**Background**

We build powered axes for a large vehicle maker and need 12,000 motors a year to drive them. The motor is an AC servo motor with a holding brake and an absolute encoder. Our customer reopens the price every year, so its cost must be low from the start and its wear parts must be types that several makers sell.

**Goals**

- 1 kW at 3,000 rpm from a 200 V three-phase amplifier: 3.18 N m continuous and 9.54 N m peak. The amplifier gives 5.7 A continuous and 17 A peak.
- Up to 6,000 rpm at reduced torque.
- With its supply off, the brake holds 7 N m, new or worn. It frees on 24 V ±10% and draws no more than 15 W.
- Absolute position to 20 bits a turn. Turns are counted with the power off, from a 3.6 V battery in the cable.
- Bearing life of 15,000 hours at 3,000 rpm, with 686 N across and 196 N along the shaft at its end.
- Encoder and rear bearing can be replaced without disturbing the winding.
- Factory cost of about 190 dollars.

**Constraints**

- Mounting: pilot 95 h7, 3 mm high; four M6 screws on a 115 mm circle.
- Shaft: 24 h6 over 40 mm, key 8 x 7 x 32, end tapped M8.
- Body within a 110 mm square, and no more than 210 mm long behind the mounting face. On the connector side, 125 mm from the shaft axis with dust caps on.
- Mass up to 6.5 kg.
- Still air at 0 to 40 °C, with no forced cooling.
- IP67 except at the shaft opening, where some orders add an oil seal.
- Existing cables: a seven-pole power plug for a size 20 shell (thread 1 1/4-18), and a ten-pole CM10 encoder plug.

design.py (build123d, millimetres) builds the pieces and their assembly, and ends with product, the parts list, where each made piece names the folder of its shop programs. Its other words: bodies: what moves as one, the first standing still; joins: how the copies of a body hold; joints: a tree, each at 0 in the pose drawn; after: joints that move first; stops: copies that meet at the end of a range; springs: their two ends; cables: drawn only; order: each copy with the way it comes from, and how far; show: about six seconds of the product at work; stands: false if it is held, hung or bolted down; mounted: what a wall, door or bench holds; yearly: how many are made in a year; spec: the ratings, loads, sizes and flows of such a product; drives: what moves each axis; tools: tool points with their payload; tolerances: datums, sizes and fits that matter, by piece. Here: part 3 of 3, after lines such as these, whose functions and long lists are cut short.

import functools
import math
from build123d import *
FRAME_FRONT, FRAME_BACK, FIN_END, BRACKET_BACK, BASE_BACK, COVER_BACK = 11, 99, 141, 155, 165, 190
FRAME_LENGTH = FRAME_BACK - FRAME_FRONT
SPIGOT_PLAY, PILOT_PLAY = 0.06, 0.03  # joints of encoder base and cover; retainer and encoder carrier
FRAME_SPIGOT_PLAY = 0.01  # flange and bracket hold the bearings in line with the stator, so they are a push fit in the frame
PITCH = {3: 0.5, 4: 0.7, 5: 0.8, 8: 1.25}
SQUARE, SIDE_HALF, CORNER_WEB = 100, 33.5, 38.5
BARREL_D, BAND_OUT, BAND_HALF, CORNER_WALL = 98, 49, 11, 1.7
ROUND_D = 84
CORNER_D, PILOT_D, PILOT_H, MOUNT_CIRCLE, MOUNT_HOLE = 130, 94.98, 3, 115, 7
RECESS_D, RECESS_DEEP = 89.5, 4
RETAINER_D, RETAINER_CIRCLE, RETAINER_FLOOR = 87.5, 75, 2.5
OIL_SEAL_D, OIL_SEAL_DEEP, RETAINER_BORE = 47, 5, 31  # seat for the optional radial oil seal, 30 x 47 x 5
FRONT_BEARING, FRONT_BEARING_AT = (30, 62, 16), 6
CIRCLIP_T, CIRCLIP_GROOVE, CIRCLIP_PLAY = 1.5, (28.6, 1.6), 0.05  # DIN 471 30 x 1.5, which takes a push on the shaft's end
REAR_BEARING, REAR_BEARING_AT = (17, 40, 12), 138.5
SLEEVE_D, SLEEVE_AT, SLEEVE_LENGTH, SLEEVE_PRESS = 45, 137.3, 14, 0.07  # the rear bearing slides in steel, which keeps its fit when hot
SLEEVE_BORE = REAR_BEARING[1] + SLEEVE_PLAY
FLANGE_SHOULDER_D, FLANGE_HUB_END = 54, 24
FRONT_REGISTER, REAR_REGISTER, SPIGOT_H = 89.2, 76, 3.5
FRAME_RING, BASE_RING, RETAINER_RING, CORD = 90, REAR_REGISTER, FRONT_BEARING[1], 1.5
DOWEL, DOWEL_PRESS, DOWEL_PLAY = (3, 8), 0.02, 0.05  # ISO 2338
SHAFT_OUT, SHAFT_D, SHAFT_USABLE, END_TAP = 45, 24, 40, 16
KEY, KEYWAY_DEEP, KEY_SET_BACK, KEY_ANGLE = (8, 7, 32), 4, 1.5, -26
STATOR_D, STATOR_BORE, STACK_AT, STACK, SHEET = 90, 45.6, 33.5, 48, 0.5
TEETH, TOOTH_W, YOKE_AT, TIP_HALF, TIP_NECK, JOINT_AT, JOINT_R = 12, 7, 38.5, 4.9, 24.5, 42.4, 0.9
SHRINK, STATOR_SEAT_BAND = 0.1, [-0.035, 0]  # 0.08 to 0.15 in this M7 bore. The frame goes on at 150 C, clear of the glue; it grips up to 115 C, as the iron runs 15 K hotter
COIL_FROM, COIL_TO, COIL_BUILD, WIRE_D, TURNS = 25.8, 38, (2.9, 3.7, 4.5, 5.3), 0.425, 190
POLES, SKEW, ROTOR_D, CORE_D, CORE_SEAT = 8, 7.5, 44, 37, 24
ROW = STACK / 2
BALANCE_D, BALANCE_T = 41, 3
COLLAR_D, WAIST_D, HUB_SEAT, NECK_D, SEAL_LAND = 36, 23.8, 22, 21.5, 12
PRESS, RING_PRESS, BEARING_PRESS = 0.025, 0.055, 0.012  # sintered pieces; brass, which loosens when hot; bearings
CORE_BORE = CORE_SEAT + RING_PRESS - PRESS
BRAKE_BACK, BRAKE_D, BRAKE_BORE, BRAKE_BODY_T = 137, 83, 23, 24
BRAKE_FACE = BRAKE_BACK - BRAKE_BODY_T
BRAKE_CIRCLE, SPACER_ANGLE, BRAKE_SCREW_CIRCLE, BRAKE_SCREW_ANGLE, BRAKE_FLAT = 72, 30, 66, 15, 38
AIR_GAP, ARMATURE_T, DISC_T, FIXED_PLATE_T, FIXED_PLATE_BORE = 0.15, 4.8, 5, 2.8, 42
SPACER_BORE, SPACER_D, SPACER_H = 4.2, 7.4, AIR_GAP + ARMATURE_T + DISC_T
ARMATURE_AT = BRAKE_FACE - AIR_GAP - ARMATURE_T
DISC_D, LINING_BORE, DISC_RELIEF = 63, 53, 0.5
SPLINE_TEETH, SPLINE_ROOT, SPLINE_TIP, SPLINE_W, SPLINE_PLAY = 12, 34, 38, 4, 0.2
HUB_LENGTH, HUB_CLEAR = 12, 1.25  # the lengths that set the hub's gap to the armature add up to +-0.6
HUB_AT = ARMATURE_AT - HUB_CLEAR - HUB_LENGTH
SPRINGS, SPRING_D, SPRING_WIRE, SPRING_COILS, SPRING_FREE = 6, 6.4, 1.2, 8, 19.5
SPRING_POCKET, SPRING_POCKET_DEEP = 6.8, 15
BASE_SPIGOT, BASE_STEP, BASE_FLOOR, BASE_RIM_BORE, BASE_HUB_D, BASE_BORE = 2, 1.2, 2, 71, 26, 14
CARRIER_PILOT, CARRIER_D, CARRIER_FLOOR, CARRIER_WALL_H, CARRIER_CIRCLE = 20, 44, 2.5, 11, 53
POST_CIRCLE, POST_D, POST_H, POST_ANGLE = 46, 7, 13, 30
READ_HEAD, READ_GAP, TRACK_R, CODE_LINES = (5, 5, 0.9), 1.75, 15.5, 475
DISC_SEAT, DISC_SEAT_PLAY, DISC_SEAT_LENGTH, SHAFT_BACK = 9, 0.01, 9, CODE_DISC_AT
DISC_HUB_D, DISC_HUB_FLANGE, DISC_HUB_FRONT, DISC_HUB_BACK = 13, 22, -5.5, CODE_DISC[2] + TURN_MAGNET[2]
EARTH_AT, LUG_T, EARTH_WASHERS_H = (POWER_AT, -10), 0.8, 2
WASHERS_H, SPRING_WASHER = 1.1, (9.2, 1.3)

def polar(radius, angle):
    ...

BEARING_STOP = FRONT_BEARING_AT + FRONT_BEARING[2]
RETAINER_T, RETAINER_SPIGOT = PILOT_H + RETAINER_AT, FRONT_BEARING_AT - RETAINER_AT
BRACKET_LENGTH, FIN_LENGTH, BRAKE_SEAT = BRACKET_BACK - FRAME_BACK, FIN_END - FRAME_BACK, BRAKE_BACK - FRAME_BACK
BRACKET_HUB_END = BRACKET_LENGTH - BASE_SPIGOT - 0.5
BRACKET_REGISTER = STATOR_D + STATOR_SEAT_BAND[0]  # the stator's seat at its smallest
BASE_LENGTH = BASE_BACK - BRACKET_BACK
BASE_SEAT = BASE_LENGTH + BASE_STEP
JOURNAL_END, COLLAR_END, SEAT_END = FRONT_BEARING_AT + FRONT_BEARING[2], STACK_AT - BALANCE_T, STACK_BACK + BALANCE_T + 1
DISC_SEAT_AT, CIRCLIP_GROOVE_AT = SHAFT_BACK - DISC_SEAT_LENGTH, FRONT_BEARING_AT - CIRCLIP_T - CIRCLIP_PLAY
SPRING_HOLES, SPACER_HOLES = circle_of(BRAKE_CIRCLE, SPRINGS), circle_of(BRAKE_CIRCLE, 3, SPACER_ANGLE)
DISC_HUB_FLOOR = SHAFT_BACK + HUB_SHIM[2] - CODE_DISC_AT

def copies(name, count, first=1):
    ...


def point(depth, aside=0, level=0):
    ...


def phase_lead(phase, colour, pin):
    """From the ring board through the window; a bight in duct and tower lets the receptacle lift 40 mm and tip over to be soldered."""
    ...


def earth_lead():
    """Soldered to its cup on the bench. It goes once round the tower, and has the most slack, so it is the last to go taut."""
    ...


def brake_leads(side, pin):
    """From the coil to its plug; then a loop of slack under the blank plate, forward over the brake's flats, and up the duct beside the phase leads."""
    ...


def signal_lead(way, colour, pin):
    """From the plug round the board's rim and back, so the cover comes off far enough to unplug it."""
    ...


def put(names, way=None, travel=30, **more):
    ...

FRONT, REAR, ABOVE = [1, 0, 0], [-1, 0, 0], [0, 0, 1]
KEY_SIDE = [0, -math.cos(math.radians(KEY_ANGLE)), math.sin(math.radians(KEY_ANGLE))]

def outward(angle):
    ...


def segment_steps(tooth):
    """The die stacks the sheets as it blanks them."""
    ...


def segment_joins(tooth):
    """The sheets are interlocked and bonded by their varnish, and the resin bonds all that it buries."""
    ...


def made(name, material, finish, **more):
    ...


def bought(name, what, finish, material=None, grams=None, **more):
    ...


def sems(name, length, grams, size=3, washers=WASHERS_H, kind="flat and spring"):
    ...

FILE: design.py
def fits(face, *rounds, faces=()):
    """A drawing's datum face; its fits as (diameter, z, band), the first of them the second datum; and faces as (radius, z, plus or minus) from the datum."""
    points = [[-d / 2, 0, z] for d, z, _ in rounds]
    return {"general": "ISO 2768-mK", "datums": [face, *points[:1]],
            "features": [*[{"at": at, "size": band, "ra": 0.8, **({"position": 0.04} if k else {})} for k, (at, (_, _, band)) in enumerate(zip(points, rounds))],
                         *[{"at": [0, -r, z], "place": band} for r, z, band in faces]]}


BLACK = "#101014 gloss paint"
MAGNETS = copies("Rotor magnet", 2 * POLES)

product = {
    "name": "AC servo motor with holding brake and absolute encoder",
    "yearly": 12000,
    "pieces": {
        **made("Frame", "aluminium 6063-T6", BLACK),
        **made("Front flange", "aluminium A380", BLACK),  # pilot and mounting face are masked, and stay bare
        **made("Bearing retainer", "aluminium A380", "aluminium"),
        **made("Rear bracket", "aluminium A380", BLACK),
        **made("Encoder base", "aluminium A380", BLACK),
        **made("Encoder cover", "aluminium A380", BLACK),
        **made("Connector box", "aluminium A380", BLACK),
        **made("Blank plate", "steel DC01", BLACK),
        **made("Box gasket", "rubber NBR", "black rubber"),
        **made("Plate gasket", "rubber NBR", "black rubber"),
        **made("Lead bush", "silicone", "#b04030 rubber"),
        **made("Rating label", "PET", "white plastic"),
        **made("Power cap", "TPE", "#0c0c10 gloss plastic"),
        **made("Encoder cap", "TPE", "#0c0c10 gloss plastic"),
        **made("Stator lamination", "electrical steel M400-50A", "steel"),
        # Liners and separators are of polyester film faced with aramid paper, class F
        **made("Slot liner", "PET", "#e8e2cc plastic"),
        **made("Phase separator", "PET", "#e8e2cc plastic"),
        **made("Tooth insulator", "PBT-GF30 V0", "#f0ece0 plastic"),
        **made("Ring board", "FR4", "green"),
        **made("Shaft", "steel C45", "steel"),
        **made("Rotor core", "sintered steel", "steel"),
        **made("Balance ring", "brass C260", "brass"),
        **made("Brake magnet body", "sintered steel", "blackened steel"),  # a soft-magnetic powder without carbon
        **made("Brake armature", "steel DC01", "steel"),
        **made("Brake plate", "steel DC01", "steel"),
        **made("Brake spacer", "sintered steel", "steel"),
        **made("Bearing sleeve", "sintered steel", "steel"),
        **made("Brake spring", "spring steel", "steel"),
        **made("Brake hub", "sintered steel", "steel"),
        **made("Friction disc", "bakelite", "#5a4028 plastic"),  # a fibre-filled phenolic brake lining, static friction 0.35 or more on steel up to 150 C
        **made("Encoder carrier", "aluminium A380", "aluminium"),
        **made("Disc hub", "aluminium 6061-T6", "aluminium"),
        **made("Encoder board", "FR4", "green"),
        # Coils, resins and band are bought as wire, liquid and cord, and the maker winds or pours them
        **bought("Stator coil", f"enamelled copper winding wire {WIRE_D} mm grade 2 class F, {TURNS} turns", "copper", "copper", 32),
        **bought("Stator resin", "heat-conducting epoxy potting resin, class F", "#202020 plastic", "epoxy", 110),
        **bought("Terminal pin", "tinned brass terminal pin 1 x 7", "tin", "brass", 0.05),
        **bought("Brake coil", "enamelled copper winding wire 0.29 mm, brake coil 24 V 11 W, 54 ohms +-5% at 20 C", "copper", "copper", 122),
        **bought("Brake potting", "epoxy potting resin", "#202020 plastic", "epoxy", 3),
        **bought("Brake plug", "Harwin Datamate L-Tek 2-way header with plug, 3 A, 125 C", "#202020 plastic", "PPS", 0.4),  # header and plug are drawn as one
        **bought("Rotor magnet", "NdFeB arc magnet N42SH, nickel plated", "nickel", "NdFeB", 7),
        **bought("Magnet band", "aramid cord, wound on wet with epoxy resin", "#c8a838 fabric", "aramid cord", 3),
        # Each bearing is bought whole, and listed as two rings so that one can turn; balls and cage are drawn with the outer
        **bought("Front bearing inner ring", "deep-groove ball bearing 6206 ZZ C3", "steel", "steel", 65),
        **bought("Front bearing outer ring", "deep-groove ball bearing 6206 ZZ C3", "steel", "steel", 135),
        **bought("Rear bearing inner ring", "deep-groove ball bearing 6203 ZZ C3", "steel", "steel", 20),
        **bought("Rear bearing outer ring", "deep-groove ball bearing 6203 ZZ C3", "steel", "steel", 45),
        **bought("Wave spring", "wave spring washer for a 40 mm bearing bore, 150 N", "blackened steel", "spring steel", 1, flexible=True),
        # No oil wets or cools this lip: it is filled with the bearings' grease before the encoder base goes on
        **bought("Lip seal", "radial shaft seal 12 x 20 x 5, FKM, 200 C", "black rubber", "rubber FKM", 2),
        **bought("Frame O-ring", f"ORING {FRAME_RING}x{CORD}", "black rubber"),
        **bought("Base O-ring", f"ORING {BASE_RING}x{CORD}", "black rubber"),
        **bought("Retainer O-ring", f"ORING {RETAINER_RING}x{CORD}", "black rubber"),
        **bought("Circlip", "circlip DIN 471 30 x 1.5", "blackened steel", "spring steel", 3.3, flexible=True),
        **bought("Dowel", f"ISO2338 {DOWEL[0]}x{DOWEL[1]}", "steel"),

        **bought("Hub shim", "shim ring DIN 988 4 x 8, picked from 0.1 to 1 thick", "steel", "steel", 0.15),
        **bought("Output key", "parallel key ISO 773 B 8 x 7 x 32", "steel", "steel", 14),
        **bought("Core key", "parallel key ISO 773 A 5 x 5 x 40", "steel", "steel", 8),
        **bought("Hub key", "parallel key ISO 773 A 5 x 5 x 10", "steel", "steel", 2),
        **bought("Encoder code disc", f"glass code disc 37 mm with reflective tracks: {CODE_LINES} lines and an absolute code", "chrome", "glass", 2.4),
        **bought("Encoder read head", "reflective absolute encoder chip iC-PZ205, 5 V, 125 C", "#202020 plastic", "epoxy", 0.07),
        # Its field at the latches outweighs what the freed brake leaks along the shaft
        **bought("Turn-count magnet", "two-pole ring magnet 20 x 13 x 1.5, NdFeB N35SH, nickel plated, magnetised across", "nickel", "NdFeB", 2),
        **bought("Encoder plug", "JST GH 7-way side-entry socket with plug, 105 C", "#f0e8d0 plastic", "PA6", 0.5),  # socket and plug are drawn as one
        **bought("Power receptacle", "waterproof connector receptacle CE05-2A20-15PD, IP67, 7 pins with earth bonded to the shell, 500 V 23 A", BLACK, "aluminium", 38),
        **bought("Encoder receptacle", "connector receptacle CM10-R10P, 10 pins, 3 A", BLACK, "zinc", 14),
        **bought("Power gasket", "flange gasket for shell size 20", "black rubber", "rubber NBR", 1),
        **bought("Encoder gasket", "flange gasket for CM10", "black rubber", "rubber NBR", 0.5),
        **bought("Earth lug", "ring terminal R1.25-4, tinned", "tin", "copper", 0.6),
        **bought("Flange screw, thread lock", "ISO4762 M5x16", "blackened steel"),
        **bought("Main bolt", "socket cap sems screw M5x55 with captive spring washer", "blackened steel", "steel", 11,
                 threads=[{"male": True, "d": 5, "pitch": PITCH[5], "from": [0, 0, 0], "to": [0, 0, SPRING_WASHER[1] - 55]}]),
        **bought("Retainer screw, thread lock", "ISO4762 M4x10", "zinc steel"),
        **bought("Brake screw, thread lock", "ISO4762 M4x12", "blackened steel"),
        **bought("Brake plate screw, thread lock", "ISO4762 M4x20", "blackened steel"),
        **bought("Centre screw, thread lock", "ISO4762 M3x8", "zinc steel"),
        **bought("Base screw, thread lock", "ISO4762 M3x12", "blackened steel"),
        **bought("Cover screw", "ISO4762 M3x20", "blackened steel"),
        **{k: v for name in ("Carrier screw, thread lock", "Board screw, thread lock", "Receptacle screw, thread lock", "Foot screw, thread lock") for k, v in bought(name, "ISO7045 M3x8", "zinc steel").items()},
        **sems("Earth screw", 8, 2.2, 4, EARTH_WASHERS_H, "toothed and spring"),
        **sems("Top screw", 10, 1.1),
        **sems("Tower screw", 35, 2.3),
    },
    "bodies": {
        "stator": ["Frame-1"],
        # The friction disc turns with the rotor, and also floats along the hub by part of the air gap
        "rotor": ["Shaft-1", "Output key-1", "Core key-1", "Hub key-1", *copies("Rotor core", 2), *MAGNETS, "Magnet band-1", *copies("Balance ring", 2),
                  "Front bearing inner ring-1", "Circlip-1", "Rear bearing inner ring-1", "Brake hub-1", "Friction disc-1",
                  "Hub shim-1", "Disc hub-1", "Encoder code disc-1", "Turn-count magnet-1", "Centre screw, thread lock-1"],
        "armature": ["Brake armature-1"],
    },
    "joins": [
        *[join for tooth in range(TEETH) for join in segment_joins(tooth)],
        *[[name, "Shaft-1", "press"] for name in (*copies("Rotor core", 2), *copies("Balance ring", 2), "Brake hub-1", "Output key-1", "Core key-1", "Hub key-1",
                                                   "Front bearing inner ring-1", "Rear bearing inner ring-1")],
        *[[name, f"Rotor core-{k // POLES + 1}", "glue"] for k, name in enumerate(MAGNETS)],
        ["Magnet band-1", MAGNETS[0], "tie"],  # it is wound wet over all sixteen, and bonds to them
        ["Brake coil-1", "Brake magnet body-1", "glue"], ["Brake potting-1", "Brake magnet body-1", "glue"], ["Brake plug-1", "Brake magnet body-1", "glue"],
        ["Ring board-1", "Stator resin-1", "glue"], ["Dowel-1", "Frame-1", "press"], ["Dowel-2", "Rear bracket-1", "press"], ["Bearing sleeve-1", "Rear bracket-1", "press"],
        ["Lip seal-1", "Encoder base-1", "press"], ["Lead bush-1", "Frame-1", "press"],
        ["Encoder code disc-1", "Disc hub-1", "glue"], ["Turn-count magnet-1", "Disc hub-1", "glue"],
        ["Encoder plug-1", "Encoder board-1", "solder"], ["Encoder read head-1", "Encoder board-1", "solder"],
        ["Power cap-1", "Power receptacle-1", "press"], ["Encoder cap-1", "Encoder receptacle-1", "press"],
        ["Rating label-1", "Frame-1", "glue"],
    ],
    "joints": [
        {"name": "brake", "type": "slide", "on": "stator", "moves": "armature", "at": point(ARMATURE_AT), "axis": REAR, "range": [0, AIR_GAP]},
        {"name": "shaft", "type": "hinge", "on": "stator", "moves": "rotor", "at": point(0), "axis": FRONT, "after": {"brake": AIR_GAP}},
    ],
    "stops": [{"joint": "brake", "at": 0, "between": ["Brake armature-1", "Friction disc-1"]},
              {"joint": "brake", "at": AIR_GAP, "between": ["Brake armature-1", "Brake magnet body-1"]}],
    "springs": [{"copy": f"Brake spring-{k + 1}", "from": ["stator", point(BRAKE_FACE + SPRING_POCKET_DEEP, -x, y)], "to": ["armature", point(BRAKE_FACE - AIR_GAP, -x, y)]}
                for k, (x, y) in enumerate(SPRING_HOLES)],
    # The speed is the rated 3,000 rpm; at less torque it runs to 6,000, where the amplifier weakens the field
    "drives": [{"joint": "shaft", "by": ["Stator coil-1", "Rotor magnet-1"], "rated": 3.18, "peak": 9.54, "speed": 18000, "brake": True}],
    "tools": [{"on": "Shaft-1", "at": point(-SHAFT_OUT), "payload_kg": 70}],
    # Rails, all from the amplifier and its cabinet, which also hold the breaker, the stop button, the contactor and the brake relay:
    #   200 V three-phase, 5.7 A rated, 17 A peak: power receptacle, three leads of 0.82 mm2, ring board, twelve coils in star
    #   protective earth: power receptacle and its shell, one lead of 0.82 mm2, lug on a bare face of the frame; the shell's screws earth the box
    #   24 V, 0.5 A: power receptacle, two leads of 0.3 mm2, plug under the blank plate, brake coil; without it the brake holds
    #   5 V, 0.15 A, the RS-485 pair and the 3.6 V battery: encoder receptacle, seven leads of 0.08 mm2, plug on the encoder board
    #   frame earth of the encoder cable: one of those leads, a pad of the board, the carrier's bare post, the base's masked seat
    "cables": [
        phase_lead("U", "red", "A"), phase_lead("V", "white", "B"), phase_lead("W", "black", "C"), earth_lead(), *brake_leads(-1, "E"), *brake_leads(1, "F"),
        # pins of the encoder receptacle: 4 and 9 the supply, 1 and 2 the data, 6 and 5 the battery, 10 the frame
        *[signal_lead(way, colour, pin) for way, (colour, pin) in enumerate((("red", 4), ("black", 9), ("blue", 1), ("white", 2), ("orange", 6), ("yellow", 5), ("green", 10)))],
    ],
    "order": [
        put("Frame-1"), put("Dowel-1", ABOVE, 12),
        *[{"group": f"segment {k + 1}", "steps": segment_steps(k)} for k in range(TEETH)],
        {"group": "wound stator", "steps": [put("@segment 1"), *[put(f"@segment {k + 1}", REAR, 75) for k in range(1, TEETH)],
                                            put(copies("Phase separator", TEETH), REAR, 75), put("Ring board-1", REAR, 10), put("Stator resin-1", in_place="poured")]},
        # the frame is heated to take the stator, and the dowel clocks its leads to the window
        put("@wound stator", REAR, 80), put("Lead bush-1", ABOVE, 10),
        {"group": "flange", "steps": [put("Front flange-1"), put("Frame O-ring-1", REAR, 15)]},
        put("@flange", FRONT, 20), put(copies("Flange screw, thread lock", 4), FRONT, 25),
        {"group": "rotor", "steps": [
            put("Shaft-1"), put("Balance ring-1", REAR, 145), put("Core key-1", KEY_SIDE, 15), put("Rotor core-1", REAR, 142), put("Rotor core-2", REAR, 118),
            put("Balance ring-2", REAR, 95), *[put(name, outward(KEY_ANGLE + (0.5 - k // POLES) * SKEW + 360 * k / POLES), 10) for k, name in enumerate(MAGNETS)],
            put("Magnet band-1", in_place="wound"), put("Hub key-1", KEY_SIDE, 15), put("Brake hub-1", REAR, 80),
            put(["Front bearing inner ring-1", "Front bearing outer ring-1"], FRONT, 70), put("Circlip-1", FRONT, 55)]},
        put("@rotor", FRONT, 180), put("Retainer O-ring-1", FRONT, 55), put("Bearing retainer-1", FRONT, 55), put(copies("Retainer screw, thread lock", 4), FRONT, 20),
        {"group": "brake", "steps": [
            put("Brake magnet body-1"), put("Brake coil-1", FRONT, 20), put("Brake plug-1", ABOVE, 10), put("Brake potting-1", in_place="poured"),
            put(copies("Brake spring", SPRINGS), FRONT, 20),
            put(copies("Brake spacer", 3), FRONT, 10), put("Brake armature-1", FRONT, 15), put("Friction disc-1", FRONT, 15), put("Brake plate-1", FRONT, 10),
            put(copies("Brake plate screw, thread lock", 3), FRONT, 25)]},
        # The sleeve is pressed in with stock in its bore; it is then bored to size in the bracket, which is washed before dowel and brake go in
        {"group": "bracket", "steps": [put("Rear bracket-1"), put("Bearing sleeve-1", FRONT, 60), put("Dowel-2", REAR, 10), put("@brake", FRONT, 45),
                                       put(copies("Brake screw, thread lock", 3), REAR, 30), put("Frame O-ring-2", FRONT, 10)]},
        # The brake is freed with 24 V while the disc finds the hub's teeth.
        # For service its three screws are undone from behind: the bracket then slides off over the bearing, and leaves this free for a puller
        put("@bracket", REAR, 82), put(copies("Main bolt", 4), REAR, 60),
        put(["Rear bearing inner ring-1", "Rear bearing outer ring-1"], REAR, 40), put("Wave spring-1", REAR, 30),
        {"group": "base", "steps": [put("Encoder base-1"), put("Lip seal-1", FRONT, 10), put("Base O-ring-1", FRONT, 10)]},
        put("@base", REAR, 25), put(copies("Base screw, thread lock", 4), REAR, 20),
        put("Encoder carrier-1", REAR, 20), put(copies("Carrier screw, thread lock", 3), REAR, 22),
        # the shim is picked by the height from the shaft's end to the carrier's posts
        {"group": "code wheel", "steps": [put("Disc hub-1"), put("Encoder code disc-1", REAR, 10), put("Turn-count magnet-1", REAR, 10), put("Hub shim-1", FRONT, 10)]},
        put("@code wheel", REAR, 15), put("Centre screw, thread lock-1", REAR, 15),
        {"group": "board", "steps": [put("Encoder board-1"), put("Encoder read head-1", FRONT, 10), put("Encoder plug-1", REAR, 10)]},
        put("@board", REAR, 10), put(copies("Board screw, thread lock", 3), REAR, 15),
        {"group": "cover", "steps": [put("Encoder cover-1"), put("Encoder gasket-1", ABOVE, 10), put("Encoder receptacle-1", ABOVE, 20),
                                     put(copies("Receptacle screw, thread lock", 4), ABOVE, 20), put("Base O-ring-2", FRONT, 10)]},
        put("@cover", REAR, 30), put(copies("Cover screw", 4), REAR, 50),
        put("Box gasket-1", ABOVE, 10), put("Connector box-1", ABOVE, 20), put(copies("Foot screw, thread lock", 2), ABOVE, 35),
        put("Earth lug-1", ABOVE, 35), put("Earth screw-1", ABOVE, 40),
        put("Power gasket-1", ABOVE, 10), put("Power receptacle-1", ABOVE, 20), put([*copies("Top screw", 2, 5), *copies("Tower screw", 2)], ABOVE, 45),
        # the brake leads' slack is drawn back to the hatch and plugged in
        put("Plate gasket-1", ABOVE, 10), put("Blank plate-1", ABOVE, 10), put(copies("Top screw", 4), ABOVE, 20),
        put(["Power cap-1", "Encoder cap-1", "Rating label-1"], ABOVE, 30), put("Output key-1", KEY_SIDE, 15),
    ],
    "show": [{"move": {"brake": AIR_GAP}, "seconds": 0.4}, {"move": {"shaft": 90}, "seconds": 0.8}, {"move": {"shaft": -90}, "seconds": 1},
             {"move": {"shaft": 1080}, "seconds": 2.2}, {"move": {"shaft": 0}, "seconds": 1.8}, {"move": {"brake": 0}, "seconds": 0.4}],
    # A size with a js band is drawn at the middle of its fit
    "tolerances": {
        "Frame": fits([0, -BAND_OUT + 1, 0], (STATOR_D, FRAME_LENGTH - 3, STATOR_SEAT_BAND), (FRONT_REGISTER, 2.5, "H7"), faces=[(BAND_OUT - 1, FRAME_LENGTH, 0.05)]),
        "Front flange": fits([0, -BAND_OUT, 0], (PILOT_D, -1.5, "js7"), (FRONT_BEARING[1], 14, "H7"), (FRONT_REGISTER - FRAME_SPIGOT_PLAY, FRAME_FRONT + 1, "js6"),
                             faces=[(BAND_OUT - 1, FRAME_FRONT, 0.03), (FLANGE_SHOULDER_D / 2 + 2, BEARING_STOP, 0.03), (RETAINER_CIRCLE / 2, RECESS_DEEP, 0.03)]),
        "Bearing retainer": fits([0, -RETAINER_CIRCLE / 2, 0], (FRONT_BEARING[1] - PILOT_PLAY, 1, "h7"), (OIL_SEAL_D, -4, "H8"), faces=[(FRONT_BEARING[1] / 2 - 2, RETAINER_SPIGOT, 0.03)]),
        "Rear bracket": fits([0, -BAND_OUT, 0], (BRACKET_REGISTER - FRAME_SPIGOT_PLAY, -1, "js6"), (SLEEVE_D, BRACKET_HUB_END - 6, "H7"), (REAR_REGISTER, BRACKET_LENGTH - 2.5, "H7"),
                             faces=[(BRAKE_SCREW_CIRCLE / 2, BRAKE_SEAT, 0.05), (ROUND_D / 2 - 1, BRACKET_LENGTH, 0.05)]),
        "Bearing sleeve": fits([0, -SLEEVE_D / 2 + 1, SLEEVE_LENGTH], (SLEEVE_D + SLEEVE_PRESS, 7, "js6"), (SLEEVE_BORE, 7, "js6")),  # the bore is gauged in the bracket
        "Encoder base": fits([0, -ROUND_D / 2 + 1, 0], (REAR_REGISTER - SPIGOT_PLAY, -1, "h7"), (CARRIER_PILOT - PILOT_PLAY, BASE_SEAT + 1, "h7"), (REAR_REGISTER, BASE_LENGTH - 2.5, "H8"),
                             faces=[(BASE_HUB_D / 2 - 1.5, BASE_SEAT, 0.05), (REAR_BEARING[1] / 2 - 2, -BASE_SPIGOT, 0.05)]),
        "Encoder cover": fits([0, -ROUND_D / 2 + 1, 0], (REAR_REGISTER - SPIGOT_PLAY, -1, "h8")),
        "Encoder carrier": fits([0, -CARRIER_D / 2 + 4, 0], (CARRIER_PILOT, 1.5, "H7"), faces=[(POST_CIRCLE / 2 + 2.5, POST_H, 0.05)]),
        "Disc hub": fits([0, -3, DISC_HUB_FLOOR], (DISC_SEAT, -2.5, "H7"), (DISC_HUB_D, 1, "h7"), faces=[(DISC_HUB_FLANGE / 2 - 2, 0, 0.03)]),
        # The lamination's band asks for a wire-cut carbide die
        "Stator lamination": {"datums": [[YOKE_AT - 5, 0, 0]], "features": [{"at": [*polar((STATOR_D + SHRINK) / 2, 5), SHEET / 2], "size": "js7"}]},
        "Rotor core": fits([0, -CORE_D / 2 + 3, 0], (CORE_BORE, ROW / 2, "H6")),
        "Balance ring": fits([0, -BALANCE_D / 2 + 3, 0], (CORE_SEAT, BALANCE_T / 2, "H7")),
        "Brake hub": fits([0, -SPLINE_ROOT / 2 + 3, 0], (HUB_SEAT, HUB_LENGTH / 2, "H6"), faces=[(SPLINE_ROOT / 2 - 3, HUB_LENGTH, 0.15)]),
        "Brake magnet body": fits([0, -BRAKE_BORE / 2 - 4, 0], faces=[(BRAKE_BORE / 2 + 4, BRAKE_BODY_T, 0.05)]),
        "Brake armature": fits([0, -DISC_D / 2 + 3, 0], faces=[(DISC_D / 2 - 3, ARMATURE_T, 0.01)]),
        "Brake spacer": fits([0, -3, 0], faces=[(3, SPACER_H, 0.01)]),
        "Friction disc": fits([0, -DISC_D / 2 + 3, 0], faces=[(DISC_D / 2 - 3, DISC_T, 0.025)]),
        "Shaft": fits([-17, 0, JOURNAL_END], (FRONT_BEARING[0] + BEARING_PRESS, 14, "js5"), (REAR_BEARING[0] + BEARING_PRESS, REAR_BEARING_AT + 6, "js5"), (SHAFT_D, -25, "h6"),
                      (CORE_SEAT + RING_PRESS, STACK_AT + ROW, "js5"), (HUB_SEAT + PRESS, HUB_AT + 6, "js5"), (DISC_SEAT - DISC_SEAT_PLAY, SHAFT_BACK - 3, "js5"),
                      faces=[(CIRCLIP_GROOVE[0] / 2 + 0.3, CIRCLIP_GROOVE_AT, 0.05), (HUB_SEAT / 2 + 0.2, HUB_AT, 0.1), (REAR_BEARING[0] / 2 + 1, REAR_BEARING_AT, 0.1), (3, SHAFT_BACK, 0.1)]),
    },
    "stands": False,
    "mounted": ["Front flange-1"],
    # IP67 holds for all but the shaft opening, which needs the optional oil seal
    "spec": {"size": [SHAFT_OUT + COVER_BACK, SQUARE, None], "grams": 5600, "volts": 200, "watts": 1000, "rpm": 6000, "ip": 67,
             "mates": [["Front flange-1", f"PCD {MOUNT_CIRCLE}"], ["Shaft-1", "M8"]],
             "loads": [{"on": "Shaft-1", "newtons": 686, "way": [0, 0, -1], "at": point(-SHAFT_OUT)}, {"on": "Shaft-1", "newtons": 196, "way": REAR, "at": point(-SHAFT_OUT)},
                       {"joint": "shaft", "newton_metres": 9.54}]},
}
